Subject: Camera drone for fire brigades and flood wardens

Our office buys for rural fire brigades and river authorities. We want a fixed-wing drone that takes off and lands vertically and is flown by live video. Crews launch from tracks and small clearings, then search several kilometres of forest edge or dyke. We expect to call off 3,000 a year under a framework tender.

It should cruise at about 60 km/h for 45 minutes and carry 400 g of sensor or relief goods inside the body, besides its cameras. Flying mass with that load must stay below 2.5 kg. In hover, each rotor needs at least 1.5 times the thrust it uses in still air. The airframe must take 3.5 g in a pull-up, and the battery and payload mountings 5 g on landing.

Span may be up to 1.35 m. It travels in a car boot, so nothing may be longer than 0.9 m once it is taken apart, and the wings must come off and go on without tools. Volunteers must be able to change propellers with hand tools.

Crews already own these items, which must fit:
- 22.2 V, 4,400 mAh packs, 76 mm wide, 104 long and 36 high, 560 g, with an XT60 plug
- a 19 mm flight camera with M2 side screws
- a 54 g action camera, 54 x 27 x 27 mm, with a 28 x 24 mm lens block

It flies in dry weather, from 0 to 40 °C, off dusty or damp ground. A short circuit in one motor must not cut the radio or the controls.

This is a middle-priced product: price counts in the award, but so do repairs. The maker builds moulded model aircraft. Its lightest moulded foam weighs 150 g/L, and it has no machine for cutting carbon, so any such stock must arrive finished.

## Design

Coordinates: x to the left wing tip, y aft, z up from the skids.

**1. Two flights, two sets of loads**

I size at the 2.5 kg limit, which weighs 24.5 N.
- Pull-up: 3.5 × 24.5 = 86 N. The outer wings hold 0.148 of the 0.186 m² of wing area, so each carries 34 N. I use 35 N.
- Landing: (0.56 + 0.4) kg × 9.81 × 5 = 47 N on the battery tray.
- Cruise: at 60 km/h the air's pressure is 170 Pa, so the lift coefficient is 24.5 / (170 × 0.186) = 0.78. That is high but flyable, and it sets the span at 1,200 mm.

**2. Three rotors, and two of them tilt**

Four fixed lifting rotors and a pusher need no tilt joint. But two more motors and controllers add 2 × (50 + 12) = 124 g, where two tilt servos weigh 40 g, and four stopped propellers drag in cruise. A tail-sitter needs neither, but its cameras face the sky at launch. So two front rotors tilt, and a third on the boom only lifts.

I estimate the balance point at y 217. With front rotors at y 80 and the rear one at y 520, each front rotor carries 34%, or 8.4 N. At its 18 A limit a rotor should give 15 N, 1.8 times as much. Tilting the front pair 10° in opposite directions gives yaw: 2 × 8.4 × sin 10° × 0.197 m = 0.57 N·m.

The front propellers have 152 mm of pitch for wing flight, the rear one 97 mm for lift.

**3. Heavy foam has to be hollow**

A 1.05 mm ASA skin weighs about 1.1 kg/m². A 3.35 mm skin of the maker's foam weighs 0.5 kg/m² and survives knocks. A solid wing would still hold almost 1 L, about 150 g, so the wings are cored between foam ribs and closed by a glued lower skin. The pod has 3.8 mm walls, with solid foam left at its shelves and mast.

**4. A wing that comes off by one button**

A one-piece wing breaks the 0.9 m limit. Each wing therefore slides on an 8 x 6 mm carbon spar, 60 mm deep in the pod, and a 4 mm rod 78 mm behind it that stops rotation.

Lift acts about 225 mm outboard of the joint: 35 × 225 / 34.4 mm³ = 229 MPa in the spar. A 6 x 4 mm tube would see 460 MPa. The 10 x 8.2 mm centre tube sees 214 MPa even if all the weight hangs from its middle.

An acetal latch hooks behind the wing rib's web, with an overlap of 2.4 mm. The seven-pole connector mates in the same movement. Its socket floats 0.3 mm, so the rods align the wing and the pins don't.

**5. Tilting without a linkage**

A pushrod adds two joints with play. Here the servo turns the motor's cradle directly, and a 623 bearing opposite shares the thrust. The motor sits 4 mm ahead of the axis, so full thrust asks 15 × 0.004 = 0.06 N·m. The servo is rated at 0.3 and stalls at 0.9. The cradle is milled aluminium, because it carries motor heat as well as thrust.

The three phase leads are 120 mm long where 72 would reach, and the slack unrolls as the motor tilts.

**6. A tail behind the third rotor**

A 16 x 14 mm carbon boom carries rear rotor and tail, with their leads inside. Notches and a peg hole set everything square without a jig. A V-tail needs two panels instead of three, and at 35° they rise clear of the grass.

With a lift coefficient of 1.1, a 3.5 g pull-up is possible from about 26 m/s, at 420 Pa. There I estimate an aileron's hinge moment at 420 × 0.0134 m² × 0.038 m × 0.33 = 0.07 N·m, which is its servo's continuous rating; the peak is 0.2. Each surface servo sits on its hinge line, so no horn or rod can snag.

**7. Cameras in front, payload at the balance point**

The nose comes off on two thumb screws to reach the action camera. Eleven slots beneath the lenses feed air to the video unit, and it leaves through the belly past the rear speed controller.

The pack lies ahead of the balance point and a small, dense payload straps down at y 220, so flying without it barely shifts the trim. The rear hatch's far end is held by a foam tongue. This keeps the nearest hatch magnet 158 mm ahead of the mast that holds the compass. The rear motor, with magnets of its own, stands 130 mm behind the mast, so the compass is to be tested with that rotor running.

**8. One plug, many fuses**

Three motors at 18 A draw 54 A, and everything together about 57 A, through the 60 A XT60. Each motor, the video unit and each 5 V converter has its own fuse from the inlet. Left servos, right servos and logic have separate converters. A servo side needs 2.6 + 2 × 0.75 = 4.1 A when stalled, and the right one 0.5 A more for the action camera, against 5 A.

**Making, at 3,000 a year**
- Pod, wings, hatches and tail: moulded bead foam. Trailing edges are at least 3 mm thick so that the beads fill them. Slanting holes are drilled afterwards.
- Nose, nacelles, skids, mast and spinners: injection-moulded ASA, with drafted walls about 1 mm thick.
- Ribs, propellers, sockets and surface arms: injection-moulded PA6-GF30.
- Tray, deck and boom former: laser-cut 2 mm plywood.
- Cradles and rear mount: machined 6061-T6.
- Carbon tubes and rods, motors, servos, cameras and connectors: bought. Carbon arrives cut, drilled and notched.

**Assembly and service**
1. Lay tray, deck, former, boom socket and rear speed controller in the right pod half, and close it with the left.
2. Screw in the boards through the rear hatchway; add nose and mast.
3. Slide in the boom, clamp on the rear motor, and glue on the finished tail.
4. Build each wing round its nacelle and wiring, then close it from below.
5. Latch each pod rib to its wing before gluing it to the pod, so the joint aligns itself.
6. Fit propellers, spinners, payload strap, battery and hatches.

The nacelle's top unscrews to reach the tilt servo. Surface servos are glued in, so changing one means slitting foam. As repairs count in the award, this stays open: each servo needs a screwed cover, not yet in the model.

**Check against the brief**
- Hover reserve of 1.5: 1.8 by estimate, 1.7 with the load on the battery; thrust to be tested.
- 60 km/h for 45 minutes: not shown; drag has to be worked out, then the current tested. Using 80% of the pack leaves 4.7 A on average, less 0.4 A per minute of hover, which at 2.2 kg takes about 19 A (three rotors at 69 W of ideal power and 50% efficiency).
- 400 g inside: missed for most goods. Under the centre spar the bay there is 37 mm long, about 75 wide between the strap's slots and 33 high, of which its strap takes the top 3 mm, so it holds 0.08 L. Bulkier loads must lie on the battery, where a thickness of 25 mm gives 0.2 L, and move the balance about 13 mm forward. Below 2 kg/L, 400 g fits in neither place. A 260 mm strap would close round the pack alone with 32 mm of overlap, and a load 25 mm thick takes 50 mm more, so the battery's strap is 320 mm long. Before release the bay must grow to about 0.4 L, which 400 g fills at the density of water, and in depth as well as length: 141 mm more length alone would make the longest piece 929 mm. The pod's length, mass, balance and drag then have to be worked out again. The model still has the 0.08 L bay.
- Under 2.5 kg: met. With the dense foam and the action camera the pieces add up to 1.7 kg, and I allow 0.1 kg for leads, the boards' parts and glue. The specification therefore states 1,800 g, which makes 2.2 kg loaded.
- Span and longest piece: met, at 1,200 and 788 mm against 1,350 and 900. The larger bay and the nose's rim may together add up to 112 mm to the second.
- 3.5 g and 5 g: met in the spars, at 229 MPa against 500 or more for woven carbon; their joint, foam, glue and tray to be tested.
- Wings without tools, propellers with hand tools: met, with a latch button, a 1.5 mm hex key and an 8 mm spanner.
- Crews' pack and cameras: met, by a 110 x 87 mm hatchway, lugs 19 mm apart and a 28.6 x 24.6 mm lens opening. The flight camera's lens is the foremost point and takes the first knock, so the nose needs a rim ahead of it before release.
- Motor short: separate fuses isolate it, but whether the 5 V supplies hold up until a fuse blows is to be tested. Losing a rotor in hover still brings the aircraft down, so its instructions must keep people clear of the ground below and around it wherever it hovers; whether the buyer accepts that is still to be asked.
- Dust, damp ground and temperature: to be tested; motors and vents are open. The vents still need mesh and the boards lacquer.
- Price: not costed; parts and tooling must be before the tender.
- Live video over several kilometres: not shown; both links' range must be worked out and tested.

Two more trade-offs: with the rotors forward, the propeller tips reach 27 mm below the skids, so it must land vertically. The battery connector has only 3 A in hand, so its heating at full thrust must still be measured. If it runs too hot, the motors' limit must drop; 16 A would leave a reserve of 1.5 by estimate.

design.py (build123d, millimetres) builds the pieces and their assembly, and ends with product, the parts list, where each made piece names the folder of its shop programs. Its other words: bodies: what moves as one, the first standing still; joins: how the copies of a body hold; joints: a tree, each at 0 in the pose drawn; stops: copies that meet at the end of a range; springs: their two ends; cables: drawn only; order: each copy with the way it comes from, and how far; show: about six seconds of the product at work; yearly: how many are made in a year; spec: the ratings, loads, sizes and flows of such a product; drives: what moves each axis; tools: tool points with their payload; balances: it walks, flies, swims or balances. Part 1 of 3:

FILE: design.py
"""Tilt-rotor VTOL camera aircraft, 1.2 m span. x runs to the left wing tip, y aft, z up from the skids."""
import math
from functools import cache

from build123d import *


# ---- Pod. Rows: y, belly z, chine x, widest x, its z, eave x, eave z, ridge z
nose_rows = [(4, 15, 45, 55, 42, 44, 67, 63), (20, 12, 47, 57, 44, 46, 68.5, 73), (39, 10, 49, 58.5, 45, 48, 70, 80.5)]
pod_rows = [nose_rows[-1], (85, 7, 50, 60, 48, 52, 82, 92), (130, 6, 50, 61, 50, 54, 88, 99), (180, 6, 50, 61, 52, 54, 89, 101),
            (230, 6, 49, 61, 52, 54, 86, 98), (280, 9, 47, 59, 52, 52, 81, 93), (330, 14, 42, 54, 52, 47, 75, 86),
            (380, 21, 30, 42, 50, 37, 69, 78), (420, 27, 19, 28, 48, 25, 63, 71), (446, 32, 11, 17, 47, 14, 58, 62)]
pod_front, pod_rear = pod_rows[0][0], pod_rows[-1][0]
hatch_plan = [(48, 84), (50, 130), (50, 226), (48, 280), (44, 330), (39, 357)]
hatch_split, hatch_drop, hatch_gap = 226, 8, 0.3
magnet_ys, magnet_d, magnet_h = (89.5, 220, 232), 6, 3
tongue_w, tongue_l, tongue_t, tongue_lead = 24, 4.5, 5, 1  # holds the rear hatch's far end, where a magnet would lie beside the compass
tab_w, tab_t, tab_z, tab_h = 16, 2, 91, 10
grip_xs, grip_h = (13, 32), 9  # notches where the hatches meet, for a fingertip and the battery's leads
pod_wall, hatch_wall, stub_wall, stub_inset, wing_wall = 3.8, 3.5, 4.5, 2.5, 3.35
ledge_w, ledge_t, bridge_ys, bridge_z, room_ys = 5, 5, (205, 238), 71, (43, 422.5)
mouth_half, mouth_zs, outlet_half, outlet_ys = 40.5, (17, 60), 12, (298, 334)
ply, tray_z, tray_half, tray_ys = 2, 19, 45, (46, 237)
deck_z, deck_half, deck_ys, deck_slot_x = 30, 35, (242, 344.5), 28
payload_y, payload_h, mast_block, mast_way = 220, 30, 20, 6  # the payload's strap, doubled where it closes, passes under the centre spar
skid_x, skid_z, skid_wall = 40, 9.5, 1
skid_rows = [(87, 3.5, 2), (97, 5.5, 7), (111, 6, skid_z), (135, 6, 7), (167, 3.5, 2)]  # y, half width, depth
aerial_root, aerial_rise = (55, 105, 79), 50

# ---- Nose
nose_wall, face_y, frame_t = 1, 8, 1.4
nose_screw_x, nose_screw_z, thumb_d, thumb_l = 48.6, 38.5, 7, 6
insert_d, insert_l = 3, 4
vent_count, vent_pitch, vent_z, vent_size = 11, 8, 26, (2.2, 10)
button_x, button_y, button_z = 10, 20, 75.5
lens_y, eye_x, eye_z, eye_size, eye_screw_y = 2, -38, 50, 19, 22  # a standard 19 mm flight camera with M2 side screws
action_x, action_z, action_lens, shelf_z = 28, 49, (28, 24), 34
pad_at, pad_size, pad_squeeze = (17, 47), (14, 20, 2), 0.6

# ---- Wing. Rows: x, leading edge y, trailing edge y, their z, thickness
edge_t = 3  # the thinnest trailing edge that bead foam fills
camber = 0.14
wing_rows = [(104, 166, 351, 60, 50, 24), (217, 170, 341, 60, 50, 22), (400, 182, 326, 59, 50, 18), (565, 196, 312, 58, 50, 15),
             (576, 199, 311, 59, 52, 13), (586, 208, 313, 61, 55, 10), (594, 230, 315, 64, 60, 7), (598, 262, 316, 66, 64, 5), (600, 290, 314, 66, 66, 4)]
stub_rows = [(24, 95, 424, 54, 47, 44), (34, 95, 400, 54, 47, 44), (45, 95, 383, 54, 48, 44), (56, 100, 371, 55, 49, 42), (63, 124, 365, 56, 49, 37),
             (72, 145, 359, 58, 50, 32), (82, 158, 355, 59, 50, 28), (93, 164, 352, 60, 50, 25.5), wing_rows[0]]
joint_x, web_t, pod_rib_x, wing_rib_x, rib_wall = wing_rows[0][0], 1.4, 93, 112, 1.2
web_holes = [(188, 60.5, 23, 12), (244, 53.5, 14, 6), (266.5, 58, 25, 13), (306, 53.8, 23, 6.5)]  # y, z, long, high
pod_diamond, wing_diamond = (66, 8, 33), (136, 7, 25)  # x of the tip, half widths at tip and foot
spar_y, spar_z, spar_d, spar_xs, carry_d, carry_bore = 209, 59, 8, (44, 440), 10, 8.2
rod_y, rod_z, rod_d, rod_xs = spar_y + 78, 56, 4, (84, 174)
plug_y, plug_size = 225.5, (17, 8)
flange_h, flange_t, socket_float, collar_ys, collar_h, rod_funnel_d = 11, 1.3, 0.3, (spar_y + 5, plug_y + 10.8), 14, 7
latch_y, latch_w, latch_pivot, latch_floor, latch_under, latch_lift = 244, 12.6, (90, 66.5), 61, 68.2, 12
pin_d, pin_l = 2, 16
latch_end, button_rise = 71, 3.2
spring_x, spring_top, spring_d, spring_wire, spring_coils, spring_free = 78, 70, 4.2, 0.4, 6, 13.5
saddle_rows = [(166, 24, 55, 65), (178, 26, 54, 73), (200, 26, 52, 78), (248, 24, 52, 75), (298, 23, 50, 69), (336, 17, 50, 51.5)]  # y, half width, z, z

# ---- Control surfaces, each turned by a servo on its hinge line
throw, bevel, hinge_gap = 22, 25, 1.7
aileron_root, aileron_tip = Vector(215.5, 295, 58), Vector(567, 282, 55)
aileron_hinges, aileron_droop = (40, 180, 325), 15
servo_size, servo_end = (18, 24, 8), 4  # a 24 x 8 x 21 wing servo: along its shaft without the spline, long, thick
spline_d, spline_l, spline_teeth = 4.9, 3, 15
arm_xs, arm_hub, arm_tab = (0.5, 9), 9, 10
aileron_arm, ruddervator_arm = (45, 3.4, -10.5, -8), (33, 4.2, -4.2, 0)  # chord, top and bottom at the hinge, trailing edge
aileron_tab, ruddervator_tab = (10, 30, -8.8), (6, 18, -1.6)  # from, to, top
hinge_d, hinge_l, knuckle_w = 2.5, 12, 4
wing_bays, bay_lead, bay_lap, servo_lead_x = [(118.5, 171), (223, 253), (257, 323), (327, 393), (397, 436), (444, 538), (542, 561)], 11, 3, 7  # between ribs
bed_xs, bed_w, bead_w = (wing_bays[1][0], spar_xs[1]), 7.8, 6  # foam under and over the outer spar

# ---- Nacelle and tilt joint. Rows: y, half width, bottom z, top z
nacelle_x, nacelle_wall = 197, 1.05
nacelle_rows = [(76, 16.8, 47, 78), (105, 19, 43, 83), (140, 20.5, 43, 85), (180, 20, 45, 85), (220, 18.5, 46, 82), (250, 17, 46, 77)]
nacelle_ys, nacelle_screws = (78.5, 248), [(11.5, 108), (-11.5, 108), (0, 239)]
mouth_cut = [(70, 69.5), (89, 69.5), (96, 75), (103, 92), (70, 92)]
tilt_y, tilt_z, tilt_range, motor_ahead = 84, 78, (-10, 90), 4
tilt_case_xs, tilt_case_l, tilt_case_r, lug_screws, lug_z, lug_t = (-9, 11), 33, 6, [(6, 10), (-6, 10)], -21, 3
foot_screws, foot_floor, foot_tap = [(5.5, -2), (-5.5, -2)], 1.7, 5.5
lead_notch_y, lead_notch_w, lead_exit = 106, 9, (13.2, 2.3)  # the motor's leads leave the rear of its base, so far out and up
plate_zs, plate_d, bar_xs, bar_half, bar_z = (6.5, 9), 27, (-16, -10.2), 8, 4
# Bearing 623 is bonded into a sliding seat that is deeper than it, so it settles where the servo's boss holds it
idler_xs, idler_r, bearing_size, bearing_seat, bearing_shoulder_d = (11.7, 16.5), 7, (3, 10, 4), (10.02, 4.2), 8.5
horn_t, horn_screws, horn_seat_x, horn_tap, horn_drill = 2.6, [(4.5, 6.5), (-4.5, 6.5)], -17, 4.2, 4.9
esc_size, esc_y, esc_z = (16, 34, 6), 140, 48
gill_ys, gill_size = (179, 185, 191), (16, 2.4)

# ---- Rotors: 2310 outrunners, four M3 on a 19 mm circle, M5 shaft
motor_d, motor_h, motor_pcd, seat_z, shaft_top = 28, 20.5, 19, 23.5, 38.5
motor_hole_d, shaft_hole_d, sink_d = 3.2, 6, 6.8
prop_r, hub_d, hub_h, hub_bore, cruise_pitch, lift_pitch = 101.5, 13, 7, 5.03, 152, 97
blade_rows = [(4, 8, 4.2), (14, 9, 3.2), (28, 14, 2.6), (45, 17, 2.2), (70, 14.5, 1.7), (90, 10, 1.3), (prop_r, 4.5, 1.1)]  # radius, width, thickness
spinner_rows, spinner_wall, spinner_screw_z = [(13.7, motor_h + 0.2), (10.9, 32), (2.7, 45.6)], 1.1, 41.5
prop_angles = (15, 165, 35)

# ---- Boom and tail
boom_z, boom_d, boom_wall, collar_l = 47, 16, 1, 7
sleeve_l, socket_l, socket_lip, land_z, fin_rs, fin_t, key_w, key_l = 24, 36, 2, 4.6, (13.4, 11.8), 1.4, 2, 2.5  # the sockets in pod and tail
rear_y, mount_top, mount_foot_d, clamp_gap, clamp_x, cap_z, cap_seat_z = 520, 16, 26, 0.3, 10.2, -10, -4
mount_bore, mount_plate, mount_well_d, mount_collar, clamp_tap, clamp_drill, cap_peg_d = 10, 2.5, 6, 6, 7, 8.3, 3
lead_y, lead_d, bush_bore, bush_zs = 20, 6, 4.6, (6.3, 9.3)  # the lift motor's leads enter the boom behind the mount
hub_rows = [(620, 15, 32, 62), (640, 20, 24, 66), (680, 22, 20, 68), (720, 21, 24, 65), (752, 15, 33, 57), (772, 7, 39, 51)]  # y, half width, z, z
blister_rows, blister_s = [(645, 8, -3, 3), (675, 18, -8, 8), (700, 24, -10, 10), (728, 23, -10, 10), (755, 12, -2, 2)], 18
dihedral, panel_z = 35, 42
keel_s, keel_ears, hub_hollow_ys = 21, (687, 729), (670, 745)
panel_rows = [(10, 623, 749, 12), (60, 648, 759, 10.7), (140, 688, 776, 8.5), (186, 711, 786, 7.2), (200, 720, 789, 6.6), (209, 734, 790, 5.6), (215, 755, 789, 4.6), (217, 770, 786, 4)]
ruddervator_root, ruddervator_sweep, ruddervator_hinges = (30.5, 720), 12.4, (40, 150)
stay_d, stay_ends = 3, ((10, 660), (180, 728))
fin_plan, fin_half = [(664, 30), (704, 3), (742, 4), (752, 40)], 4

mast_y, mast_z, mast_d, dish_z, dish_d, dish_h, lid_h, dish_wall = 390, 59, 13, 38, 46, 6, 4, 1.1
mast_flat, bung_zs, static_x, static_d = (3, 5), (6, 10), 20.3, 1  # the flat's place and height
probe_d, probe_wall, probe_z, probe_ys, probe_boss_y = 3, 0.5, 35, (-48, -3), -17

# ---- Electrics
battery_size, battery_y, strap_w, strap_t = (76, 104, 36), 148, 16, 1.2
handle_w, handle_t, handle_lap, handle_rise = 12, 0.4, 28, 16
power_t, control_t, board_corner, board_hole_d, spacer_h, nut_hole_d = 1.6, 1.2, 3, 3.2, 3, 4.2
power_y, power_size, power_holes = 267, (60, 48), (52, 40)
control_y, control_size, control_holes = 318, (50, 50), (42, 42)
video_y, video_size, receiver_at, usb_at = 68, (44, 38, 14.5), (40.5, 282, deck_z + ply + 3), (-37.5, 282, deck_z + ply + 3)
rear_esc_at, line_plug_size, line_plug_at = (0, 308, 17.3), (4, 22, 8), (8, 150, 68)
# Where the leads meet the boards, from each board's middle
xt60_pitch, xt30_pitch, xt60_h = 7.2, 5, 16
power_plugs = {"battery": (0, -11.3), "left": (26, -8.6), "right": (-26, -8.6), "rear": (-15.5, -20), "controller": (0, 18), "video": (14, 19.5)}
control_plugs = {"left": (19.5, 7.5), "right": (-19.5, 7.5), "tail left": (11.7, 20.5), "tail right": (-11.7, 20.5), "satellite": (0, 21), "power": (0, -19.3),
                 "rear": (-13, -18.9), "receiver": (14.5, -10.3), "video": (13, -18.9), "usb": (-14.5, -12), "camera": (-20.5, -6.3)}

tray_top, board_z = tray_z + ply, deck_z + ply + spacer_h
mast_block_ys, servo_foot = (mast_y - mast_block / 2, mast_y + mast_block / 2), tilt_case_r - tilt_case_l
boom_ys = (mast_block_ys[0] - ply, hub_rows[0][0] + socket_l - socket_lip)
cut = Mode.SUBTRACT
tan = lambda degrees: math.tan(math.radians(degrees))
panel_frame = Pos(0, 0, panel_z) * Rot(0, -dihedral, 0)
ruddervator_hinge = Pos(*ruddervator_root) * Rot(0, 0, ruddervator_sweep)
ruddervator_frame = panel_frame * ruddervator_hinge
aileron_l, aileron_way = (aileron_tip - aileron_root).length, (aileron_tip - aileron_root).normalized()
aileron_frame = Plane(aileron_root, x_dir=aileron_way, z_dir=aileron_way.cross(Vector(0, 0, 1).cross(aileron_way))).location
aerial_frame = Pos(*aerial_root) * Rot(0, 90 - aerial_rise, 0)
motor_holes = [(p.X, p.Y) for p in (Vector(motor_pcd / 2, 0).rotate(Axis.Z, a) for a in (45, 135, 225, 315))]
corners = lambda size, y=0: [(a * size[0] / 2, y + b * size[1] / 2) for a in (1, -1) for b in (1, -1)]


# ---------------------------------------------------------------- Features and sections

def brick(xs, ys, zs):
    return Solid.make_box(xs[1] - xs[0], ys[1] - ys[0], zs[1] - zs[0], Plane((xs[0], ys[0], zs[0])))


def peg(start, end, d, end_d=None):
    """A cylinder, or a cone, between two points."""
    way = Vector(end) - Vector(start)
    plane = Plane(start, z_dir=way)
    return Solid.make_cone(d / 2, end_d / 2, way.length, plane) if end_d else Solid.make_cylinder(d / 2, way.length, plane)


def prism(plane, points, start, end):
    return Solid.extrude(Face(Wire.make_polygon([plane.from_local_coords((*p, start)) for p in points])), plane.z_dir * (end - start))


def drilling(at, along, d, depth):
    """A drilled hole, with its point beyond that depth."""
    with BuildPart() as hole:
        with BuildSketch(Plane.XZ):
            Polygon((0, -2), (d / 2, -2), (d / 2, depth), (0, depth + 0.3 * d), align=None)
        revolve(axis=Axis.Z)
    return hole.part.moved(Plane(at, z_dir=along).location)


def row_at(rows, s):
    """The row at s, on curves that pass through the given rows and never overshoot them."""
    rates = [[(v - u) / (b[0] - a[0]) for u, v in zip(a, b)] for a, b in zip(rows, rows[1:])]
    slopes = [rates[0], *([2 * p * q / (p + q) if p * q > 0 else 0 for p, q in zip(a, b)] for a, b in zip(rates, rates[1:])), rates[-1]]
    k = max(0, min(len(rows) - 2, sum(r[0] <= s for r in rows) - 1))
    h = rows[k + 1][0] - rows[k][0]
    t = (s - rows[k][0]) / h
    return [(1 + 2 * t) * (1 - t) ** 2 * a + t * (1 - t) ** 2 * h * p + t * t * (3 - 2 * t) * b + t * t * (t - 1) * h * q
            for a, b, p, q in zip(rows[k], rows[k + 1], slopes[k], slopes[k + 1])]


def lofted(section, rows, count=18, **sizes):
    """A smooth solid through sections at even steps along the rows."""
    run = [0]
    for a, b in zip(rows, rows[1:]):
        run.append(run[-1] + math.hypot(b[0] - a[0], max(abs(v - u) for u, v in zip(a[1:], b[1:])) / 2))
    rows = [(s, *row) for s, row in zip(run, rows)]
    return Solid.make_loft([section(*row_at(rows, run[-1] * k / (count - 1))[1:], **sizes) for k in range(count)])


def curves(runs):
    return Wire([Edge.make_bezier(*run) if len(run) > 2 else Edge.make_line(*run) for run in runs])


def pod_section(y, belly, chine, wide, waist, eave, eave_z, ridge, wall=0, whole=True):
    """Shallow V belly, round chine, bulging side, round eave, and a crowned roof with a crease down its middle."""
    toward = lambda p, q, f: p + (q - p) * f
    keel, low = Vector(0, y, belly + wall), Vector(chine - 0.9 * wall, y, belly + wall + 0.05 * chine)
    side, high, top = Vector(wide - wall, y, waist), Vector(eave - 0.9 * wall, y, eave_z - wall), Vector(0, y, ridge - 1.1 * wall)
    crown = Vector(0.4 * eave, y, top.Z - 0.25 * (ridge - eave_z))
    a, b, c, d = toward(low, keel, 0.22), toward(low, side, 0.25), toward(high, side, 0.2), toward(high, crown, 0.24)
    runs = [(keel, a), (a, low, b), (b, toward(b, side, 0.9), toward(c, side, 0.9), c), (c, high, d), (d, crown, top + Vector(0.14 * eave, 0, -0.07 * (ridge - eave_z)), top)]
    return curves(runs + ([[Vector(-p.X, y, p.Z) for p in run[::-1]] for run in runs[::-1]] if whole else [(top, keel)]))


def foil_point(u, face, x, lead, trail, z_lead, z_trail, thick, bow=camber, wall=0):
    """On the upper (1) or lower (-1) face of a NACA four-digit section with a blunt tail, at the share u of its chord; wall sets it in."""
    edge = edge_t + 0.05 * max(0, x - wing_rows[4][0])  # keeps its thickness where the tip curls up
    half = 5 * (thick - 0.3 * edge) * (0.2969 * u ** 0.5 - 0.126 * u - 0.3516 * u ** 2 + 0.2843 * u ** 3 - 0.1036 * u ** 4) + edge / 2 * u
    middle = z_lead + (z_trail - z_lead) * u + bow * thick * u * (1 - u) * (5.4 - 3.4 * u)
    return Vector(x, lead + (trail - lead) * u + wall * (1 - u) ** 8, middle + face * (half - wall * math.tanh(6 * u ** 0.5)))


def foil(*row, end=1, **sizes):
    points = [foil_point(end * (k / 10) ** 2, math.copysign(1, k), *row, **sizes) for k in range(-10, 11)]
    return Wire([Edge.make_spline(points, parameters=list(range(21))), Edge.make_line(points[-1], points[0])])


def closed_below(line, z):
    """A smooth line through points, closed by straight sides down to z."""
    rim = [line[-1], Vector(line[-1].X, line[-1].Y, z), Vector(line[0].X, line[0].Y, z), line[0]]
    return Wire([Edge.make_spline(line, parameters=list(range(len(line)))), *(Edge.make_line(a, b) for a, b in zip(rim, rim[1:]))])


def egg(y, half, low, high):
    return curves([[(0, y, a), (s * half * 4 / 3, y, a), (s * half * 4 / 3, y, b), (0, y, b)] for s, a, b in ((1, high, low), (-1, low, high))])


def arch(y, half, base, crest, full=0.8, past=0):
    """A flat-backed half section that leans in by its draft; `past` carries it on beyond its base."""
    rise = crest - base
    quarter = [(half, base), (half - 0.03 * abs(rise) * full, base + rise * full), (half * full, crest), (0, crest)]
    left, right = [Vector(x, y, z) for x, z in quarter], [Vector(-x, y, z) for x, z in quarter[::-1]]
    back = [right[-1], *(p - Vector(0, 0, math.copysign(past, rise)) for p in (right[-1], left[0]) if past), left[0]]
    return curves([left, right, *zip(back, back[1:])])


def spline_shaft(start, end, play=0):
    """The toothed output of a servo, along x."""
    teeth = [Vector(spline_d / 2 + play - 0.3 * (k % 2), 0).rotate(Axis.Z, 180 * k / spline_teeth) for k in range(2 * spline_teeth)]
    return prism(Plane.YZ, [(p.X, p.Y) for p in teeth], start, end)


def shadow(solid, depth):
    """All that lies straight under the flat faces of a solid."""
    return [Solid.extrude(face, (0, 0, -depth)) for face in solid.faces() if face.normal_at().Z < -0.01]


def both(shape):
    return [shape, shape.mirror(Plane.YZ)]


def mirrored(piece, about=Plane.YZ):
    with BuildPart() as part:
        add(mirror(piece, about, mode=Mode.PRIVATE))
    return part.part


# ---------------------------------------------------------------- Pod

@cache
def stub_skin(wall=0, end=1, inboard=0):
    """The fairing from pod to wing; `inboard` sets it in further where it sweeps forward."""
    return lofted(foil, [(x - inboard * min(1, (joint_x - x) / 30), *row) for x, *row in stub_rows], 24, wall=wall, end=end)


def seat_z_at(y):
    return row_at(pod_rows, y)[6] - hatch_drop


def under_seat(lift=0):
    """All that lies below the hatches' seat, which follows the eaves."""
    return Solid.extrude(Face(closed_below([Vector(-90, y, seat_z_at(y) + lift) for y in range(50, 391, 34)], 0)), (180, 0, 0))


def hatch_outline(inset, ys=(hatch_plan[0][1], hatch_plan[-1][1])):
    """The hatches seen from above, between two stations, set in all round."""
    rows = [(y, x) for x, y in hatch_plan]
    with BuildPart() as outline:
        with BuildSketch(Plane.XY.offset(55)):
            with BuildLine():
                stations = [ys[0] + inset + (ys[1] - ys[0] - 2 * inset) * k / 8 for k in range(9)]
                near, far = [Spline(*[(s * (row_at(rows, y)[1] - inset), y) for y in stations]) for s in (1, -1)]
                Line(near @ 0, far @ 0)
                Line(near @ 1, far @ 1)
            make_face()
            fillet(vertices(), 6 - min(inset, 1))
        extrude(amount=55, dir=(0, 0, 1))
    return outline.part


@cache
def hatch_room(gap=0):
    return hatch_outline(gap) - under_seat()


def magnet_seats():
    return [peg((0, y, seat_z_at(y) - magnet_h), (0, y, seat_z_at(y) + magnet_h), magnet_d + 0.1) for y in magnet_ys]


def hatch_tongue():
    """It reaches under the pod's skin, and its tip has a lead-in."""
    y = hatch_plan[-1][1]
    tip, low = y + tongue_l, seat_z_at(y) + hatch_gap
    top = low + tongue_t
    return prism(Plane.YZ, [(y - 1, low), (tip, low), (tip, top - tongue_lead), (tip - tongue_lead, top), (y - 1, top)], -tongue_w / 2, tongue_w / 2)


def tongue_slot():
    """Through the wall behind the rear hatch; its floor lies low, so that the tongue can tip."""
    y = hatch_plan[-1][1]
    return brick((-1, tongue_w / 2 + hatch_gap), (y - 1, y + ledge_t + 1), (seat_z_at(y) - 0.5, seat_z_at(y) + tongue_t + 1.5 * hatch_gap))


def socket_fins(length, play=0):
    """The two fins that key a socket in its foam and spread its load; the collar's rim is at z = 0."""
    ends = [(0, fin_rs[0], fin_t), (-length, fin_rs[1], fin_t - 0.018 * length)]
    return Solid.make_loft([Wire.make_rect(2 * r + play, t + play, Plane.XY.offset(z)) for z, r, t in ends])


pod_socket, tail_socket = Pos(0, pod_rear, boom_z) * Rot(-90, 0, 0), Pos(0, hub_rows[0][0], boom_z) * Rot(90, 0, 90)


def socket_seat(place, length):
    return [room.moved(place) for room in (peg((0, 0, 1), (0, 0, -length), 19.5, 19.46 - 0.021 * length), socket_fins(length, 0.1))]


def mast_seat():
    """The mast's foot has a flat, which points compass and probe straight ahead."""
    return peg((0, mast_y, mast_z), (0, mast_y, 90), mast_d - 0.3) - brick((-10, 10), (mast_y + mast_flat[0] + 0.05, mast_y + 10), (mast_z - 1, mast_z + mast_flat[1]))


def pod_inside(wall):
    return lofted(pod_section, pod_rows, wall=wall)


def pod_room():
    """The pod's hollow, which leaves a ledge round the hatches, shelves for tray, deck and rear speed controller and a block for the mast"""
    ledge = brick((-70, 70), (hatch_plan[0][1] - ledge_t, hatch_plan[-1][1] + ledge_t), (50, 110)) - under_seat(-ledge_t)
    with BuildPart() as room:
        add(pod_inside(pod_wall))
        add(brick((-1, 70), room_ys, (0, 110)), mode=Mode.INTERSECT)
        add(ledge, mode=cut)
        add([brick((-2, 70), bridge_ys, (bridge_z, 110)), brick((-2, 70), mast_block_ys, (boom_z + boom_d / 2 + 0.1, 110)),
             brick((outlet_half, 70), (rear_esc_at[1] - esc_size[0] / 2, rear_esc_at[1] + esc_size[0] / 2), (0, rear_esc_at[2])),
             brick((skid_x - 9, 70), (skid_rows[0][0], skid_rows[-1][0] + 3), (0, skid_z + 3.2)), brick((tray_half - 4, 70), (40, tray_ys[1] + 3), (0, tray_top + 3)), brick((deck_half - 4, 70), (deck_ys[0] - 3, deck_ys[1] + 3), (deck_z - 3, deck_z + ply + 3))], mode=cut)
    return room.part


def pod_openings():
    """Hatchways, the mouth behind the nose, slots, the ways aft and the outlet for cooling air"""
    hatchways = (magnet_ys[0] + 0.5, bridge_ys[0] + ledge_w), (bridge_ys[1] - ledge_w, hatch_plan[-1][1])
    return [hatch_room(), *[hatch_outline(ledge_w, ys) for ys in hatchways], brick((-1, mouth_half), (30, room_ys[0] + 0.5), mouth_zs),
            brick((-1, tray_half + 0.1), tray_ys, (tray_z, tray_top)), brick((-1, deck_half + 0.1), deck_ys, (deck_z, deck_z + ply)),
            *socket_seat(pod_socket, sleeve_l), mast_seat(), brick((-1, mast_way / 2), (mast_block_ys[0] - 1, mast_y + 2), (boom_z, mast_z + 1)),
            brick((-1, outlet_half), outlet_ys, (0, 22)), *magnet_seats(), tongue_slot()]


def rib_pockets():
    return [latch_channel(rib_wall + 0.1), peg((joint_x - 7.5, spar_y, spar_z), (joint_x, spar_y, spar_z), carry_d + 2.8), plug_collar(-1, 0.1)]


def rib_plan(band_x, diamond, grow=0):
    """A root rib seen from above: a band round the wing, and on top half a diamond round the latch."""
    tip_x, tip_half, foot_half = diamond
    way = math.copysign(1, tip_x - joint_x)
    band, tip, back = band_x + way * grow, tip_x + way * grow, joint_x - way
    with BuildPart() as plan:
        add(brick(sorted((back, band)), (140, 380), (30, 90)))
        with BuildSketch(Plane.XY.offset(64)):
            half = [(back, foot_half + grow), (band, foot_half + grow), (tip, tip_half + grow)]
            Polygon(*[(x, latch_y + y) for x, y in half], *[(x, latch_y - y) for x, y in half[::-1]], align=None)
            fillet(vertices().group_by(Axis.X)[0 if way < 0 else -1], 7)
        extrude(amount=26, dir=(0, 0, 1))
    return plan.part


def latch_channel(wall=0):
    """The latch's room in the pod rib, or with wall its outside; it narrows inboard."""
    half, low = latch_w / 2 + 0.25 + wall, latch_floor - wall
    ends = [(latch_end - 0.6 - wall, half, low + 0.2), (joint_x + 1, half + 0.4, low - 0.2)]
    return Solid.make_loft([Wire.make_polygon([(x, latch_y - y, z), (x, latch_y + y, z), (x, latch_y + y, 85), (x, latch_y - y, 85)]) for x, y, z in ends])


def plug_room(way, play):
    """A window through the web of the pod's (-1) or wing's (1) rib, and a recess for the connector's flange."""
    ys = (plug_y - plug_size[0] / 2 - play, plug_y + plug_size[0] / 2 + play)
    return [brick(sorted((joint_x, joint_x + way * deep)), ys, (spar_z - high / 2 - play, spar_z + high / 2 + play)) for deep, high in ((web_t + flange_t + 1, plug_size[1]), (flange_t, flange_h))]


def plug_collar(way, grow=0):
    """Thickens the web behind that recess"""
    return brick(sorted((joint_x, joint_x + way * (web_t + flange_t + grow))), (collar_ys[0] - grow, collar_ys[1] + grow), (spar_z - collar_h / 2 - grow, spar_z + collar_h / 2 + grow))


aerial_holes = [(aerial_frame.position, Plane(aerial_frame).z_dir * -1, 4, 28)]


@cache
def make_pod_left(drilled=True):
    with BuildPart() as pod:
        add(lofted(pod_section, pod_rows, whole=False))
        add(stub_skin())
        add(rib_plan(pod_rib_x, pod_diamond, 0.1) - stub_skin(rib_wall + 0.05, 0.86), mode=cut)
        add(brick((joint_x - web_t, joint_x + 1), (140, 380), (30, 90)), mode=cut)
        add(stub_skin(stub_wall, 0.8, stub_inset), mode=cut)
        for room in (pod_room(), *pod_openings(), *rib_pockets()):
            add(room, mode=cut)
        add(brick((skid_x - 6.2, 70), (skid_rows[0][0], skid_rows[-1][0]), (0, skid_z)), mode=cut)
        if drilled:
            add([drilling(*hole) for hole in aerial_holes], mode=cut)
    return pod.part


def make_pod_right(drilled=True):
    return mirrored(make_pod_left(drilled))


def hatch_grips(grow=0):
    return both(brick((grip_xs[0] - grow, grip_xs[1] + grow), (hatch_split - ledge_w - 1, hatch_split + ledge_w + 1), (50, seat_z_at(hatch_split) + grip_h + grow)))


def hatch(ys):
    with BuildPart() as hollow:
        add(pod_inside(hatch_wall))
        add(hatch_outline(ledge_w, ys), mode=Mode.INTERSECT)
        add([brick((-6.5, 6.5), (y - 6.5, y + 6.5), (50, 110)) for y in magnet_ys], mode=cut)
        add(brick((-tab_w / 2 - 3.5, tab_w / 2 + 3.5), (hatch_split, hatch_split + 16), (50, 110)), mode=cut)
    with BuildPart() as lid:
        add(lofted(pod_section, pod_rows))
        add(hatch_room(hatch_gap) & brick((-70, 70), (ys[0] + hatch_gap / 2, ys[1] - hatch_gap / 2), (40, 120)), mode=Mode.INTERSECT)
        add(hollow.part, mode=cut)
        add(magnet_seats() + hatch_grips(), mode=cut)
    return lid.part


def make_front_hatch():
    return hatch((hatch_plan[0][1], hatch_split))


def make_rear_hatch():
    y = hatch_split + hatch_gap / 2
    with BuildPart() as lid:
        add(hatch((hatch_split, hatch_plan[-1][1])))
        add(hatch_tongue())
        add(brick((-tab_w / 2, tab_w / 2), (y - 1, y + tab_t), (tab_z, 110)), mode=cut)
        with Locations((0, y + 6, tab_z + 14)):
            Sphere(10, rotation=(0, 90, 0), mode=cut)  # finger scoop behind the tab
    return lid.part


def make_hatch_tab():
    with BuildPart() as tab:
        with BuildSketch():
            Rectangle(tab_w, tab_h, align=(Align.CENTER, Align.MIN))
            fillet(vertices().group_by(Axis.Y)[-1], 3)
        extrude(amount=tab_t)
    return tab.part


def skid_body(wall=0, past=0):
    rows = [row_at(skid_rows, skid_rows[0][0] + dy) for dy in (6, 14, 24, 48, 70)] if wall else skid_rows
    return lofted(lambda y, half, depth: arch(y, half - wall, 0, wall - depth, 0.65, past), rows)


def make_skid():
    with BuildPart() as skid:
        add(skid_body())
        add(skid_body(skid_wall, 1), mode=cut)
    return skid.part


def make_battery_tray():
    """Plywood floor of the front bay, with slots for the battery's strap and, at the balance point, for a payload's"""
    with BuildPart() as tray:
        with BuildSketch():
            with Locations((0, sum(tray_ys) / 2)):
                RectangleRounded(2 * tray_half, tray_ys[1] - tray_ys[0] - 0.2, 2)
            with Locations(*[(s * (battery_size[0] / 2 + 0.7), y) for s in (1, -1) for y in (battery_y, payload_y)]):
                SlotOverall(strap_w + 5, 3, rotation=90, mode=cut)
            with Locations(*corners((35, 64), battery_y)):
                RectangleRounded(28, 48, 5, mode=cut)
            with Locations(*corners((64, 0), video_y)[::2]):
                RectangleRounded(16, 34, 4, mode=cut)
            with Locations((0, video_y)):
                RectangleRounded(34, 30, 5, mode=cut)
            with Locations(*corners((35, 0), payload_y)[::2]):
                RectangleRounded(27, 22, 5, mode=cut)
        extrude(amount=ply)
    return tray.part


def make_deck():
    """Plywood deck for the two boards, with a slot on each side for the leads that go below"""
    with BuildPart() as deck:
        with BuildSketch():
            with Locations((0, sum(deck_ys) / 2)):
                RectangleRounded(2 * deck_half, deck_ys[1] - deck_ys[0] - 0.2, 2)
            with Locations(*corners(power_holes, power_y), *corners(control_holes, control_y)):
                Circle(nut_hole_d / 2, mode=cut)
            for y, (wide, long) in ((power_y, power_holes), (control_y, control_holes)):
                with Locations((0, y)):
                    RectangleRounded(wide - 10, long - 2, 5, mode=cut)
            with Locations((0, power_y)):
                RectangleRounded(power_holes[0] + 4, power_holes[1] - 14, 5, mode=cut)
            with Locations(*corners((2 * deck_slot_x, 0), rear_esc_at[1])[::2]):
                RectangleRounded(5, 20, 2, mode=cut)
        extrude(amount=ply)
    return deck.part


def make_boom_former():
    """Plywood, glued on the front of the mast's block and standing on the keel. It holds the boom's front end and clocks it by a tooth"""
    rim, r = pod_section(*row_at(pod_rows, mast_block_ys[0]), wall=pod_wall + 0.2), boom_d / 2
    with BuildPart() as former:
        with BuildSketch():
            Polygon(*[(p.X, p.Z - boom_z) for p in (rim @ (k / 36) for k in range(36))], align=None)
            with Locations((r + 25, -15), (-r - 25, -15)):
                RectangleRounded(40, 42, 6, mode=cut)
            Circle(r + 0.05, mode=cut)
            with Locations((0, r)):
                RectangleRounded(mast_way, 10, 1.5, mode=cut)
            with Locations((0, -r)):
                Rectangle(key_w, 3 * boom_wall)
        extrude(amount=ply)
    return former.part


def board(size, holes, thick):
    with BuildPart() as laminate:
        with BuildSketch():
            RectangleRounded(*size, board_corner)
            with Locations(*corners(holes)):
                Circle(board_hole_d / 2, mode=cut)
        extrude(amount=thick)
    return laminate.part


def make_power_board():
    with BuildPart() as laminate:
        add(board(power_size, power_holes, power_t))
        with Locations(power_plugs["battery"]), GridLocations(xt60_pitch, 0, 2, 1):
            Hole(4.5 / 2)
    return laminate.part


def make_flight_controller():
    return board(control_size, control_holes, control_t)


# ---------------------------------------------------------------- Nose

def nose_room(wall, start):
    return Solid.make_loft([pod_section(*row_at(nose_rows, y), wall=wall) for y in (start, 14, 19, 24, 29, 34, pod_front + 0.5)])


def nose_recess():
    return Solid.make_loft([pod_section(y, *nose_rows[0][1:], wall=wall) for y, wall in ((2, 0.9), (face_y, 1.1))])


button_holes = [((s * button_x, button_y, button_z), (0, 0, -1), 2, 7.5) for s in (1, -1)]


def make_nose(drilled=True):
    with BuildPart() as nose:
        add(Solid.make_loft([pod_section(*row_at(nose_rows, y)) for y in range(nose_rows[0][0], pod_front + 1, 5)]))
        for s in (1, -1):
            ear = [(16, 53.9, 1), (pod_front, 58.2, 8)]  # y, x of the ridge, half height
            add(Solid.make_loft([Wire.make_polygon([(s * x, y, 45), (s * (x - 4), y, 45 + h), (s * (x - 4), y, 45 - h)]) for y, x, h in ear]))
            with BuildSketch(Plane.XY.offset(button_z)):
                with Locations((s * button_x, button_y + 5)):
                    SlotCenterToCenter(10, 5.5, rotation=90)
            extrude(amount=-7)
        add(nose_room(nose_wall, face_y + nose_wall), mode=cut)
        add(nose_recess(), mode=cut)
        add(prism(Plane.YZ, [(0, 0), (face_y - 0.5, 0), (face_y - 0.5, 45), (3.5, 62), (0, 62)], -70, 70), mode=cut)  # only the visor stands out
        add(peg((eye_x, face_y + 0.5, eye_z), (eye_x, face_y - 3, eye_z), 19, 18))
        with BuildSketch(Plane.XZ.offset(-face_y - nose_wall)):
            with Locations((eye_x, eye_z)):
                Circle(7.3)
            with Locations((action_x, action_z)):
                RectangleRounded(action_lens[0] + 0.6, action_lens[1] + 0.6, 4.3)
            with Locations((0, vent_z)), GridLocations(vent_pitch, 0, vent_count, 1):
                SlotOverall(vent_size[1], vent_size[0], rotation=90)
            with Locations((nose_screw_x, nose_screw_z), (-nose_screw_x, nose_screw_z)):
                Circle(1.2)
        extrude(amount=nose_wall + 3.2, taper=-1, mode=cut)
        if drilled:
            add([drilling(*hole) for hole in button_holes], mode=cut)
    return nose.part


def post_cores():
    return [peg((s * nose_screw_x, pod_front + 1, nose_screw_z), (s * nose_screw_x, 17, nose_screw_z), 3.7, 3.2) for s in (1, -1)]


lug_holes = [((eye_x + s * (eye_size / 2 + 1.8), eye_screw_y, eye_z), (-s, 0, 0), 2.2, 3.5) for s in (1, -1)]


def make_nose_frame(drilled=True):
    """Glued to the pod's front; carries both cameras, and the nose on two brass inserts"""
    front = pod_front - frame_t
    with BuildPart() as frame:
        add(Solid.extrude(Face(pod_section(front, *row_at(nose_rows, front)[1:], wall=nose_wall + 0.45)), (0, frame_t, 0)))
        with BuildSketch(Plane.XZ.offset(-pod_front)):
            with Locations((0, 23.5)):
                RectangleRounded(82, 13, 3)
            for x, wide in ((-8, 32), (32, 12)):
                with Locations((x, pad_at[1])):
                    RectangleRounded(wide, 22, 3)
            with Locations((0, 67)):
                RectangleRounded(66, 10, 3)
            with Locations((eye_x + 4, eye_z)):
                Circle(3)
        extrude(amount=frame_t, mode=cut)
        with BuildSketch(Plane.XZ.offset(-pod_front)):
            with Locations(*[(s * (mouth_half - 0.85), 45) for s in (1, -1)]):
                Rectangle(1.6, 24)
        extrude(amount=-5, taper=1)  # keys in the bay's mouth
        with BuildSketch(Plane.XZ.offset(-front)):
            with Locations(*[(eye_x + s * (eye_size / 2 + 0.9), eye_z) for s in (1, -1)]):
                Rectangle(2, 9)
            with Locations((17, shelf_z - 0.9)):
                Rectangle(54, 2)
        extrude(amount=front - eye_screw_y + 4, taper=0.6)
        for s in (1, -1):
            post = lambda y: (s * nose_screw_x, y, nose_screw_z)
            add(peg(post(front), post(face_y + nose_wall), 6, 5.4))
            add(peg(post(face_y), post(face_y + thumb_l + 1.2), insert_d + 0.02, insert_d - 0.12), mode=cut)
        add(post_cores(), mode=cut)
        if drilled:
            add([drilling(*hole) for hole in lug_holes], mode=cut)
    return frame.part


# ---------------------------------------------------------------- Wing joint

pin_holes = [((latch_pivot[0], latch_y - latch_w / 2 - 2, latch_pivot[1]), (0, 1, 0), pin_d, latch_w + 5)]


def web_windows(xs):
    with BuildPart() as windows:
        with BuildSketch(Plane.YZ.offset(xs[0])):
            for y, z, long, high in web_holes:
                with Locations((y, z)):
                    SlotOverall(long, high)
        extrude(amount=xs[1] - xs[0])
    return windows.solids()


@cache
def make_pod_rib_left(drilled=True):
    web_x = joint_x - web_t
    with BuildPart() as rib:
        add(stub_skin())
        add(rib_plan(pod_rib_x, pod_diamond), mode=Mode.INTERSECT)
        add(stub_skin(rib_wall, 0.95) & brick((50, web_x), (80, 440), (20, 100)), mode=cut)
        add(latch_channel(rib_wall) & stub_skin(rib_wall / 2))
        add(peg((web_x, spar_y, spar_z), (joint_x - 7, spar_y, spar_z), carry_d + 2.7, carry_d + 2.5))
        add(peg((web_x, rod_y, rod_z), (rod_xs[0] - 2, rod_y, rod_z), rod_d + 3, rod_d + 2.6))
        add(plug_collar(-1))
        add(latch_channel(), mode=cut)
        add(brick((latch_end - 1, spring_x), (latch_y - latch_w / 2 - 1, latch_y + latch_w / 2 + 1), (latch_floor, latch_floor + 1.5)))
        add(peg((spring_x, latch_y, latch_floor + 0.15), (spring_x, latch_y, latch_floor + 2), spring_d + 0.4), mode=cut)
        add(peg((web_x, spar_y, spar_z), (joint_x - 8, spar_y, spar_z), carry_d + 0.05, carry_d + 0.2), mode=cut)
        add(peg((web_x, spar_y, spar_z), (joint_x, spar_y, spar_z), spar_d + 0.3, spar_d + 0.9), mode=cut)
        add(peg((joint_x, rod_y, rod_z), (rod_xs[0] - 2, rod_y, rod_z), rod_d + 0.6, rod_d + 0.25), mode=cut)
        add(peg((joint_x, rod_y, rod_z), (web_x + 0.1, rod_y, rod_z), rod_funnel_d, rod_d + 0.4), mode=cut)
        add([*plug_room(-1, socket_float), *web_windows((web_x, joint_x))], mode=cut)
        if drilled:
            add([drilling(*hole) for hole in pin_holes], mode=cut)
    return rib.part


def make_pod_rib_right(drilled=True):
    return mirrored(make_pod_rib_left(drilled))


def root_body(start, walls, end=1):
    """The wing's root section drawn outboard, set in by a wall that changes to give draft."""
    return Solid.make_loft([foil(x, *wing_rows[0][1:], wall=wall, end=end) for x, wall in zip((start, wing_diamond[0] + 2), walls)])


def hook_room(low):
    return brick((joint_x - 1, wing_rib_x - 0.5), (latch_y - latch_w / 2 - 0.4, latch_y + latch_w / 2 + 0.4), (low, 80))


@cache
def make_wing_rib_left():
    web_x = joint_x + web_t
    with BuildPart() as rib:
        add(root_body(joint_x, (0, 0.45)))
        add(rib_plan(wing_rib_x, wing_diamond), mode=Mode.INTERSECT)
        add(root_body(web_x, (1.75, 1.4), 0.95), mode=cut)
        add(plug_collar(1))
        for y, z, d in ((spar_y, spar_z, spar_d), (rod_y, rod_z, rod_d)):
            add(peg((web_x, y, z), (wing_rib_x, y, z), d + 2.6, d + 2.4))
            add(peg((joint_x, y, z), (wing_rib_x, y, z), d + 0.05, d + 0.2), mode=cut)
        add([*plug_room(1, 0.05), *web_windows((joint_x, web_x))], mode=cut)
        add(hook_room(latch_under), mode=cut)  # the web's lowered edge is the catch
    return rib.part


def make_wing_rib_right():
    return mirrored(make_wing_rib_left())


def make_latch():
    """A rocker about its pin: a button, flush with the skin, and spring inboard, hook with a lead-in outboard."""
    x, z = latch_pivot
    top, catch = latch_under + 2.6, joint_x + web_t + 0.15
    heel = latch_floor + 1.5 + (x - latch_end) * tan(latch_lift) - 0.05
    outline = [(latch_end, heel), (latch_end + 1.8, heel), (latch_end + 1.8, spring_top), (spring_x + 3, spring_top), (x - 2.5, latch_under),
               (98, latch_under), (98, latch_floor - 0.08), (100, latch_floor - 0.08), (100, latch_under),
               (catch, latch_under), (catch, latch_under - 2.4), (catch + 1, latch_under - 2.4), (wing_rib_x - 1, latch_under + 1), (wing_rib_x - 1, top),
               (x + 2.5, top), (latch_end + 1.2, top + button_rise), (latch_end, top)]
    with BuildPart() as latch:
        with BuildSketch(Plane.XZ):
            Polygon(*[(u - x, v - z) for u, v in outline], align=None)
            with Locations((0, 0.5)):
                Rectangle(5, 5.6)
            with Locations((latch_end + 4.5 - x, top + button_rise + 0.6 - z)):
                Circle(1.8, mode=cut)  # for a fingernail
        extrude(amount=latch_w / 2, taper=0.6, both=True)
        add(peg((spring_x - x, 0, spring_top - z + 0.5), (spring_x - x, 0, spring_top - z - 1.5), 2.8))
        add(peg((0, -latch_w, 0), (0, latch_w, 0), pin_d + 0.25), mode=cut)
    return latch.part


spring_l = spring_top - latch_floor - 0.15


def make_latch_spring():
    with BuildPart() as spring:
        with BuildSketch():
            Circle(spring_d / 2)
            Circle(spring_d / 2 - spring_wire, mode=cut)
        extrude(amount=spring_l)
    return spring.part


# ---------------------------------------------------------------- Wing and control surfaces

@cache
def wing_skin():
    return lofted(foil, wing_rows, 60)


def surface_bay(length):
    """The room that a control surface swings in, in its hinge's frame."""
    hub = arm_hub / 2 + 0.7
    return prism(Plane.XY, [(0, -hub), (arm_xs[1] + 0.6, -hub), (arm_xs[1] + 0.6, -hinge_gap), (length, -hinge_gap), (length, 70), (0, 70)], -16, 16)


def surface_blank(length, hinges, tab):
    """What is left of the skin as a control surface: a bevelled nose, notches for the hinges, a rebate for the arm's tab."""
    back = 20 * tan(bevel) - 1.1
    with BuildPart() as blank:
        add(prism(Plane.YZ, [(-1.1, 0.5), (back, 20.5), (70, 20.5), (70, -20.5), (back, -20.5), (-1.1, -0.5)], arm_xs[1], length))
        add([brick((x - knuckle_w / 2 - 0.4, x + knuckle_w / 2 + 0.4), (-3, 1.8), (-25, 25)) for x in hinges], mode=cut)
        add(brick((0, arm_xs[1] + arm_tab + 0.2), (-3, tab[1] + 0.1), (-25, tab[2])), mode=cut)
    return blank.part


def hinge_holes(frame, hinges, angle):
    """Holes for the hinges' shanks, at an angle below the chord; 180 is forward, into the fixed part."""
    places = [Plane(frame * Pos(x, 0, 0) * Rot(-angle, 0, 0)) for x in hinges]
    return [(p.origin + p.y_dir * 1.5, p.y_dir, hinge_d, hinge_l) for p in places]


def servo_room(down=0):
    deep, long, thick = servo_size
    return brick((-deep - 0.1, 0.1), (servo_end - long - 0.1, servo_end + 0.1), (-thick / 2 - down, thick / 2))


def bay_edges(x, lap=0):
    """Front and rear edge of the wing's hollow at x."""
    hinge_y = aileron_root.Y + (x - aileron_root.X) * aileron_way.Y / aileron_way.X
    return (x, row_at(wing_rows, x)[1] + bay_lead - lap), (x, (hinge_y - 8.5 if x > aileron_root.X else hinge_y + 14) + lap)


@cache
def under_wing(face, wall=wing_wall):
    """All below the inside of the wing's upper (1) or lower (-1) skin."""
    return lofted(lambda *row: closed_below([foil_point(0.03 + 0.085 * k, face, *row) - Vector(0, 0, face * wall) for k in range(11)], 30), wing_rows[:4])


def wing_hollows():
    """Bays between ribs, open from below"""
    plans = [[*bay_edges(a), *bay_edges(b)[::-1]] for a, b in wing_bays] + [[(nacelle_x + s * 22, y) for s, y in ((-1, 252), (1, 252), (1, 271.5), (-1, 271.5))]]
    bays = [prism(Plane.XY, plan, 35, 80) & under_wing(1) for plan in plans]
    pad = brick((joint_x, wing_diamond[0] + 3), (latch_y - wing_diamond[2], latch_y + wing_diamond[2]), (55, 80)) - under_wing(1, wing_wall + 1.7)  # under the rib's diamond
    bead = brick(bed_xs, (spar_y - bead_w / 2, spar_y + bead_w / 2), (spar_z, 80))  # joins the upper skin to the spar from rib to rib
    blocks = [brick((at.X - 4.5, at.X + 4.5), (at.Y - hinge_l - 5, at.Y), (30, 90)) for at in (aileron_root + aileron_way * x for x in aileron_hinges)]  # for the hinges' shanks
    return [bay - (pad, bead, *blocks) for bay in bays]


@cache
def skin_rebate(gap=0):
    """Where the lower skin is let in"""
    lap, step = bay_lap - gap, aileron_root.X + 2
    root, tip = wing_bays[0][0] - lap, wing_bays[-1][1] + lap
    plan = [*[bay_edges(x, lap)[0] for x in (root, 220, 330, 440, 505, tip)], bay_edges(tip, lap)[1], bay_edges(step, lap)[1], (step, bay_edges(nacelle_x, lap)[1][1]), bay_edges(root, lap)[1]]
    return prism(Plane.XY, plan, 35, 80) & under_wing(-1)


def wing_grooves():
    """Open from below: for spar, rod, plug, cables, the aileron's servo"""
    def groove(xs, y, z, d):
        return peg((xs[0], y, z), (xs[1], y, z), d) + brick(xs, (y - d / 2, y + d / 2), (40, z))
    sleeves = (joint_x, wing_rib_x + 0.1)
    return [groove((joint_x, spar_xs[1] + 0.5), spar_y, spar_z, spar_d + 0.1), groove((joint_x, rod_xs[1] + 0.5), rod_y, rod_z, rod_d + 0.1),
            groove(sleeves, spar_y, spar_z, spar_d + 2.7), groove(sleeves, rod_y, rod_z, rod_d + 2.7),
            *shadow(plug_collar(1, 0.1), 12), plug_collar(1, 0.1), brick((joint_x, 124), (plug_y - 8.8, plug_y + 8.8), (40, spar_z + 4.3)), brick((joint_x, 119), (spar_y, plug_y), (40, spar_z)), brick((123, nacelle_x), (plug_y - 5, plug_y + 5), (40, spar_z + 3.5)),
            brick((nacelle_x + servo_lead_x - 2.5, nacelle_x + servo_lead_x + 2.5), (240, 285), (40, spar_z + 2)), servo_room(14).moved(aileron_frame)]


wing_holes = hinge_holes(aileron_frame, aileron_hinges, 180)
aileron_holes = hinge_holes(aileron_frame, aileron_hinges, aileron_droop)


@cache
def wing_blank():
    """The skin with the saddle behind the nacelle, less the nacelle's notch and the aileron's room."""
    flank = [(row_at(nacelle_rows, y)[1], y) for y in (160, 180, 200, 220, nacelle_ys[1])]
    with BuildPart() as wing:
        add(wing_skin())
        add(lofted(egg, saddle_rows).moved(Pos(nacelle_x, 0, 0)))
        add(prism(Plane.XY, [(nacelle_x + s * x, y) for s in (1, -1) for x, y in flank[::s]], 30, 90), mode=cut)
        add(surface_bay(aileron_l).moved(aileron_frame), mode=cut)
    return wing.part


@cache
def make_wing_left(drilled=True):
    with BuildPart() as wing:
        add(wing_blank())
        add(rib_plan(wing_rib_x, wing_diamond, 0.1) - root_body(joint_x + web_t, (1.8, 1.8), 0.84), mode=cut)
        for room in (hook_room(latch_under - 3), skin_rebate(), *wing_hollows(), *wing_grooves()):
            add(room, mode=cut)
        if drilled:
            add([drilling(*hole) for hole in wing_holes], mode=cut)
    return wing.part


def make_wing_right(drilled=True):
    return mirrored(make_wing_left(drilled))


@cache
def make_wing_skin_left():
    """Closes the wing from below, over cables and servo. Its bed fills the groove under the outer spar, so that lift presses foam on carbon"""
    with BuildPart() as skin:
        add(wing_blank())
        add(skin_rebate(0.15), mode=Mode.INTERSECT)
        add(brick(bed_xs, (spar_y - bed_w / 2, spar_y + bed_w / 2), (spar_z - 6.8, spar_z - 3)))
        add(peg((bed_xs[0], spar_y, spar_z), (bed_xs[1], spar_y, spar_z), spar_d + 0.1), mode=cut)
    return skin.part


def make_wing_skin_right():
    return mirrored(make_wing_skin_left())


@cache
def make_aileron_left(drilled=True):
    with BuildPart() as aileron:
        add(wing_skin())
        add(surface_blank(aileron_l - 1, aileron_hinges, aileron_tab).moved(aileron_frame), mode=Mode.INTERSECT)
        if drilled:
            add([drilling(*hole) for hole in aileron_holes], mode=cut)
    return aileron.part


def make_aileron_right(drilled=True):
    return mirrored(make_aileron_left(drilled))


arm_wall, arm_screw_x = 1.2, spline_l + 1.5

def arm_outline(sizes):
    chord, top, bottom, tail = sizes
    return [(0, top), (0, -arm_hub / 2 + 0.5), (-bottom * tan(bevel), bottom), (chord, tail - edge_t / 2), (chord, tail + edge_t / 2)] if bottom < -arm_hub / 2 else \
           [(0, top), (0, bottom), (chord, tail - edge_t / 2), (chord, tail + edge_t / 2)]


def arm_pocket(sizes):
    with BuildPart() as pocket:
        with BuildSketch(Plane.YZ.offset(arm_xs[0])):
            Polygon(*arm_outline(sizes), align=None)
            offset(amount=-arm_wall, kind=Kind.INTERSECTION)
            with Locations((sizes[0], 0)):
                Rectangle(14, 40, mode=cut)
            Rectangle(arm_hub + 2, 40, mode=cut)
        extrude(amount=arm_xs[1] - arm_xs[0] - 1.6, dir=(1, 0, 0), taper=0.8)
    return pocket.part


def surface_arm(sizes, tab):
    """The green root of a control surface: splined on the servo, glued to the foam by its web and tab."""
    inner, outer = arm_xs
    with BuildPart() as arm:
        with BuildSketch(Plane.YZ.offset(outer)):
            Polygon(*arm_outline(sizes), align=None)
        extrude(amount=outer - inner, dir=(-1, 0, 0), taper=0.8)
        add(peg((outer, 0, 0), (inner, 0, 0), arm_hub, arm_hub - 0.3))
        add(arm_pocket(sizes), mode=cut)
        with BuildSketch(Plane.YZ.offset(outer)):
            with Locations(((tab[0] + tab[1]) / 2, tab[2] - 0.6)):
                Rectangle(tab[1] - tab[0], 1.2)
        extrude(amount=arm_tab, taper=0.6)
        add(spline_shaft(0, spline_l, 0.03), mode=cut)
        add(peg((0, 0, 0), (outer, 0, 0), 2.2), mode=cut)
        add(peg((arm_screw_x, 0, 0), (outer, 0, 0), 4.4, 4.6), mode=cut)
    return arm.part


def make_aileron_arm_left():
    return surface_arm(aileron_arm, aileron_tab)


def make_aileron_arm_right():
    return mirrored(make_aileron_arm_left(), Plane.XY)


def make_ruddervator_arm_left():
    return surface_arm(ruddervator_arm, ruddervator_tab)


def make_ruddervator_arm_right():
    return mirrored(make_ruddervator_arm_left(), Plane.XY)


# ---------------------------------------------------------------- Nacelle and tilt joint

def nacelle_body(side, wall=0, past=0):
    """The upper (1) or lower (-1) half, split at the spar; with wall, its room, which is open at the mouth."""
    front, rear = nacelle_ys[0], nacelle_ys[1] - wall
    section = lambda y, half, low, high: arch(y, half - wall, spar_z, high - wall if side > 0 else low + wall, 0.85 if side > 0 else 0.78, past)
    ends = [(front - 0.05, -2), (rear + 0.05, -2), (rear - 1, 40), (front + 1, 40)]
    return lofted(section, nacelle_rows) & prism(Plane.YZ, [(y - (1 if wall and y < 100 else 0), spar_z + side * z) for y, z in ends], -30, 30)


def nacelle_notches():
    """Half of each lies in either shell: the spar's seats, the wing cable's way and the aileron lead's"""
    return [peg((-25, spar_y, spar_z), (25, spar_y, spar_z), spar_d), *[peg((x, 244, spar_z), (x, 252, spar_z), 4) for x in (-servo_lead_x, servo_lead_x)],
            Solid.extrude(Face(Wire.make_ellipse(5, 3.5, Plane((-25, plug_y, spar_z), x_dir=(0, 1, 0), z_dir=(1, 0, 0)))), (50, 0, 0))]


def nacelle_mouth():
    """The upper shell is cut back for the cradle, and notched where the motor's leads slide in and out."""
    with BuildPart() as mouth:
        with BuildSketch(Plane.XY.offset(tilt_z - 2)):
            with Locations((0, lead_notch_y - 10)):
                SlotOverall(20, lead_notch_w, rotation=90)
        extrude(amount=14, taper=-1)
        add(prism(Plane.YZ, mouth_cut, -30, 30))
    return mouth.part


def make_nacelle_top():
    inside = nacelle_body(1, nacelle_wall / 2, 2)
    with BuildPart() as shell:
        add(nacelle_body(1))
        add(nacelle_body(1, nacelle_wall, 2), mode=cut)
        for x, y in nacelle_screws:
            add(peg((x, y, spar_z - 0.8), (x, y, 90), 4.4, 5) & inside)
            add(peg((x, y, spar_z - 1), (x, y, spar_z + 10), 1.9, 1.66), mode=cut)
        add(nacelle_mouth(), mode=cut)
        add(nacelle_notches(), mode=cut)
    return shell.part


well_z, foot_z = spar_z - 2.3, tilt_z + servo_foot
wells = [(x, y, well_z) for x, y in nacelle_screws] + [(x, tilt_y + y, foot_z - foot_floor) for x, y in foot_screws]


def nacelle_wells():
    return [peg((x, y, z), (x, y, 38), 4.6, 4.6 + 0.027 * (z - 38)) for x, y, z in wells]


def nacelle_gills():
    """Outlets for the air that comes in at the mouth and cools the speed controller"""
    with BuildPart() as gills:
        with BuildSketch(Plane.XY.offset(esc_z + 1)):
            with Locations(*[(0, y) for y in gill_ys]):
                SlotOverall(*gill_size)
        extrude(amount=-5, taper=1.5)
    return gills.solids()


def make_nacelle_bottom():
    inside = nacelle_body(-1, nacelle_wall / 2, 2)
    with BuildPart() as shell:
        add(nacelle_body(-1))
        add(nacelle_body(-1, nacelle_wall, 2), mode=cut)
        # The tilt servo is screwed down by its foot, under the rotor, and by its lug on two posts. Webs and two bulkheads lead its thrust and torque to the shell's sides
        posts, post_top, boss_y = [(x, tilt_y + y) for x, y in lug_screws], tilt_z + lug_z, nacelle_screws[0][1]
        post_y = posts[0][1]
        ribs = [*[(0, y, foot_z, 44, 1) for y in (tilt_y - 2, tilt_y + 3)], *[(0, esc_y + dy, esc_z, 16, 1) for dy in (-10, 10)],
                *[(0, y, post_top - 0.6, 44, 1) for y in (post_y, boss_y)], *[(x, (post_y + boss_y) / 2, post_top - 1, 1, boss_y - post_y) for x, _ in posts]]
        for x, y, top, wide, long in ribs:
            add(Solid.make_loft([Wire.make_rect(wide + grow, long + grow, Plane((x, y, top - drop))) for grow, drop in ((0, 0), (0.4, 15))]) & inside)
        for x, y in posts:
            add(peg((x, y, post_top), (x, y, 38), 4.8, 5.3) & inside)
            add(peg((x, y, post_top), (x, y, post_top - 9), 1.85, 1.66), mode=cut)
        for x, y in foot_screws:
            add(peg((x, tilt_y + y, foot_z), (x, tilt_y + y, 38), 6.6, 6.9) & inside)
            add(peg((x, tilt_y + y, foot_z), (x, tilt_y + y, 45), 2.2), mode=cut)
        for x, y in nacelle_screws:
            add(peg((x, y, spar_z), (x, y, 38), 7, 7.6) & inside)
            add(peg((x, y, spar_z - 0.8), (x, y, spar_z + 1), 4.65), mode=cut)
            add(peg((x, y, 50), (x, y, spar_z), 2.4), mode=cut)
        add(nacelle_wells(), mode=cut)
        add(nacelle_notches() + nacelle_gills(), mode=cut)
    return shell.part


def cradle_plan():
    with BuildSketch() as plan:
        with Locations((0, -motor_ahead)):
            Circle(plate_d / 2)
        with Locations((bar_xs[0] / 2, 0)):
            Rectangle(-bar_xs[0], 2 * bar_half)
        with Locations((idler_xs[1] / 2, 0)):
            Rectangle(idler_xs[1], 2 * idler_r)
        fillet([v for v in plan.vertices() if abs(v.X) < plate_d / 2 + 0.1 and abs(v.Y) > idler_r - 0.1], 3.2)
    return plan.sketch


def idler_profile():
    """The bearing's arm along the tilt axis."""
    with BuildSketch() as profile:
        Circle(idler_r)
        Rectangle(plate_d + 2, 2 * plate_zs[1], align=(Align.CENTER, Align.MIN))
        fillet([v for v in profile.vertices() if abs(v.X) < idler_r + 0.1], 2.2)
    return profile.sketch


def make_cradle():
    """About the tilt axis: motor plate, a bar for the horn, and an arm for the bearing."""
    low, high = plate_zs
    with BuildPart() as cradle:
        extrude(cradle_plan().moved(Pos(0, 0, -idler_r)), amount=high + idler_r)
        add(brick((bar_xs[1], idler_xs[0]), (-30, 30), (-10, low)), mode=cut)
        add(brick((-30, bar_xs[1]), (-30, 30), (-10, bar_z)), mode=cut)
        add(brick((idler_xs[0], 30), (-30, 30), (-10, 0)) - Solid.extrude(idler_profile().face().moved(Plane.YZ.location), (40, 0, 0)), mode=cut)
        add(peg((idler_xs[1] - bearing_seat[1], 0, 0), (idler_xs[1], 0, 0), bearing_seat[0]), mode=cut)
        add(peg((idler_xs[0], 0, 0), (idler_xs[1], 0, 0), bearing_shoulder_d), mode=cut)
        with Locations(Plane((0, -motor_ahead, low), z_dir=(0, 0, -1))):
            with Locations(*motor_holes):
                CounterSinkHole(motor_hole_d / 2, sink_d / 2, depth=high - low + 1, counter_sink_angle=90)
            Hole(shaft_hole_d / 2, depth=high - low)
        add([peg((bar_xs[0], y, z), (bar_xs[0] + horn_tap, y, z), 2) for y, z in horn_screws], mode=cut)
        add([drilling((bar_xs[0], y, z), (1, 0, 0), 1.6, horn_drill) for y, z in horn_screws], mode=cut)
    return cradle.part


def make_tilt_horn():
    """The knuckle between the servo's spline and the cradle."""
    inner, outer = bar_xs[0], bar_xs[0] - horn_t
    with BuildPart() as horn:
        with BuildSketch(Plane.YZ.offset(inner)):
            with BuildSketch(mode=Mode.PRIVATE) as lobes:
                Circle(6.5)
                with Locations(*horn_screws):
                    Circle(2.6)
            make_hull(lobes.edges())
            with Locations(*horn_screws):
                Circle(1.1, mode=cut)
        extrude(amount=-horn_t)
        add(peg((inner, 0, 0), (horn_seat_x + spline_l, 0, 0), 7.4, 7.2))
        add(peg((outer, 0, 0), (outer - 1.2, 0, 0), 8.6, 8))
        add(peg((outer, 0, 0), (outer - 2, 0, 0), 4.6), mode=cut)
        add(spline_shaft(horn_seat_x, horn_seat_x + spline_l, 0.03), mode=cut)
        add(peg((outer, 0, 0), (inner, 0, 0), 2.2), mode=cut)
    return horn.part


# ---------------------------------------------------------------- Rotors

def blade_slope(r, pitch):
    """Rise over width of a blade at radius r; the root is flattened to stay within the hub's height."""
    return min(pitch / (2 * math.pi * r), 0.55, 0.04 * r)
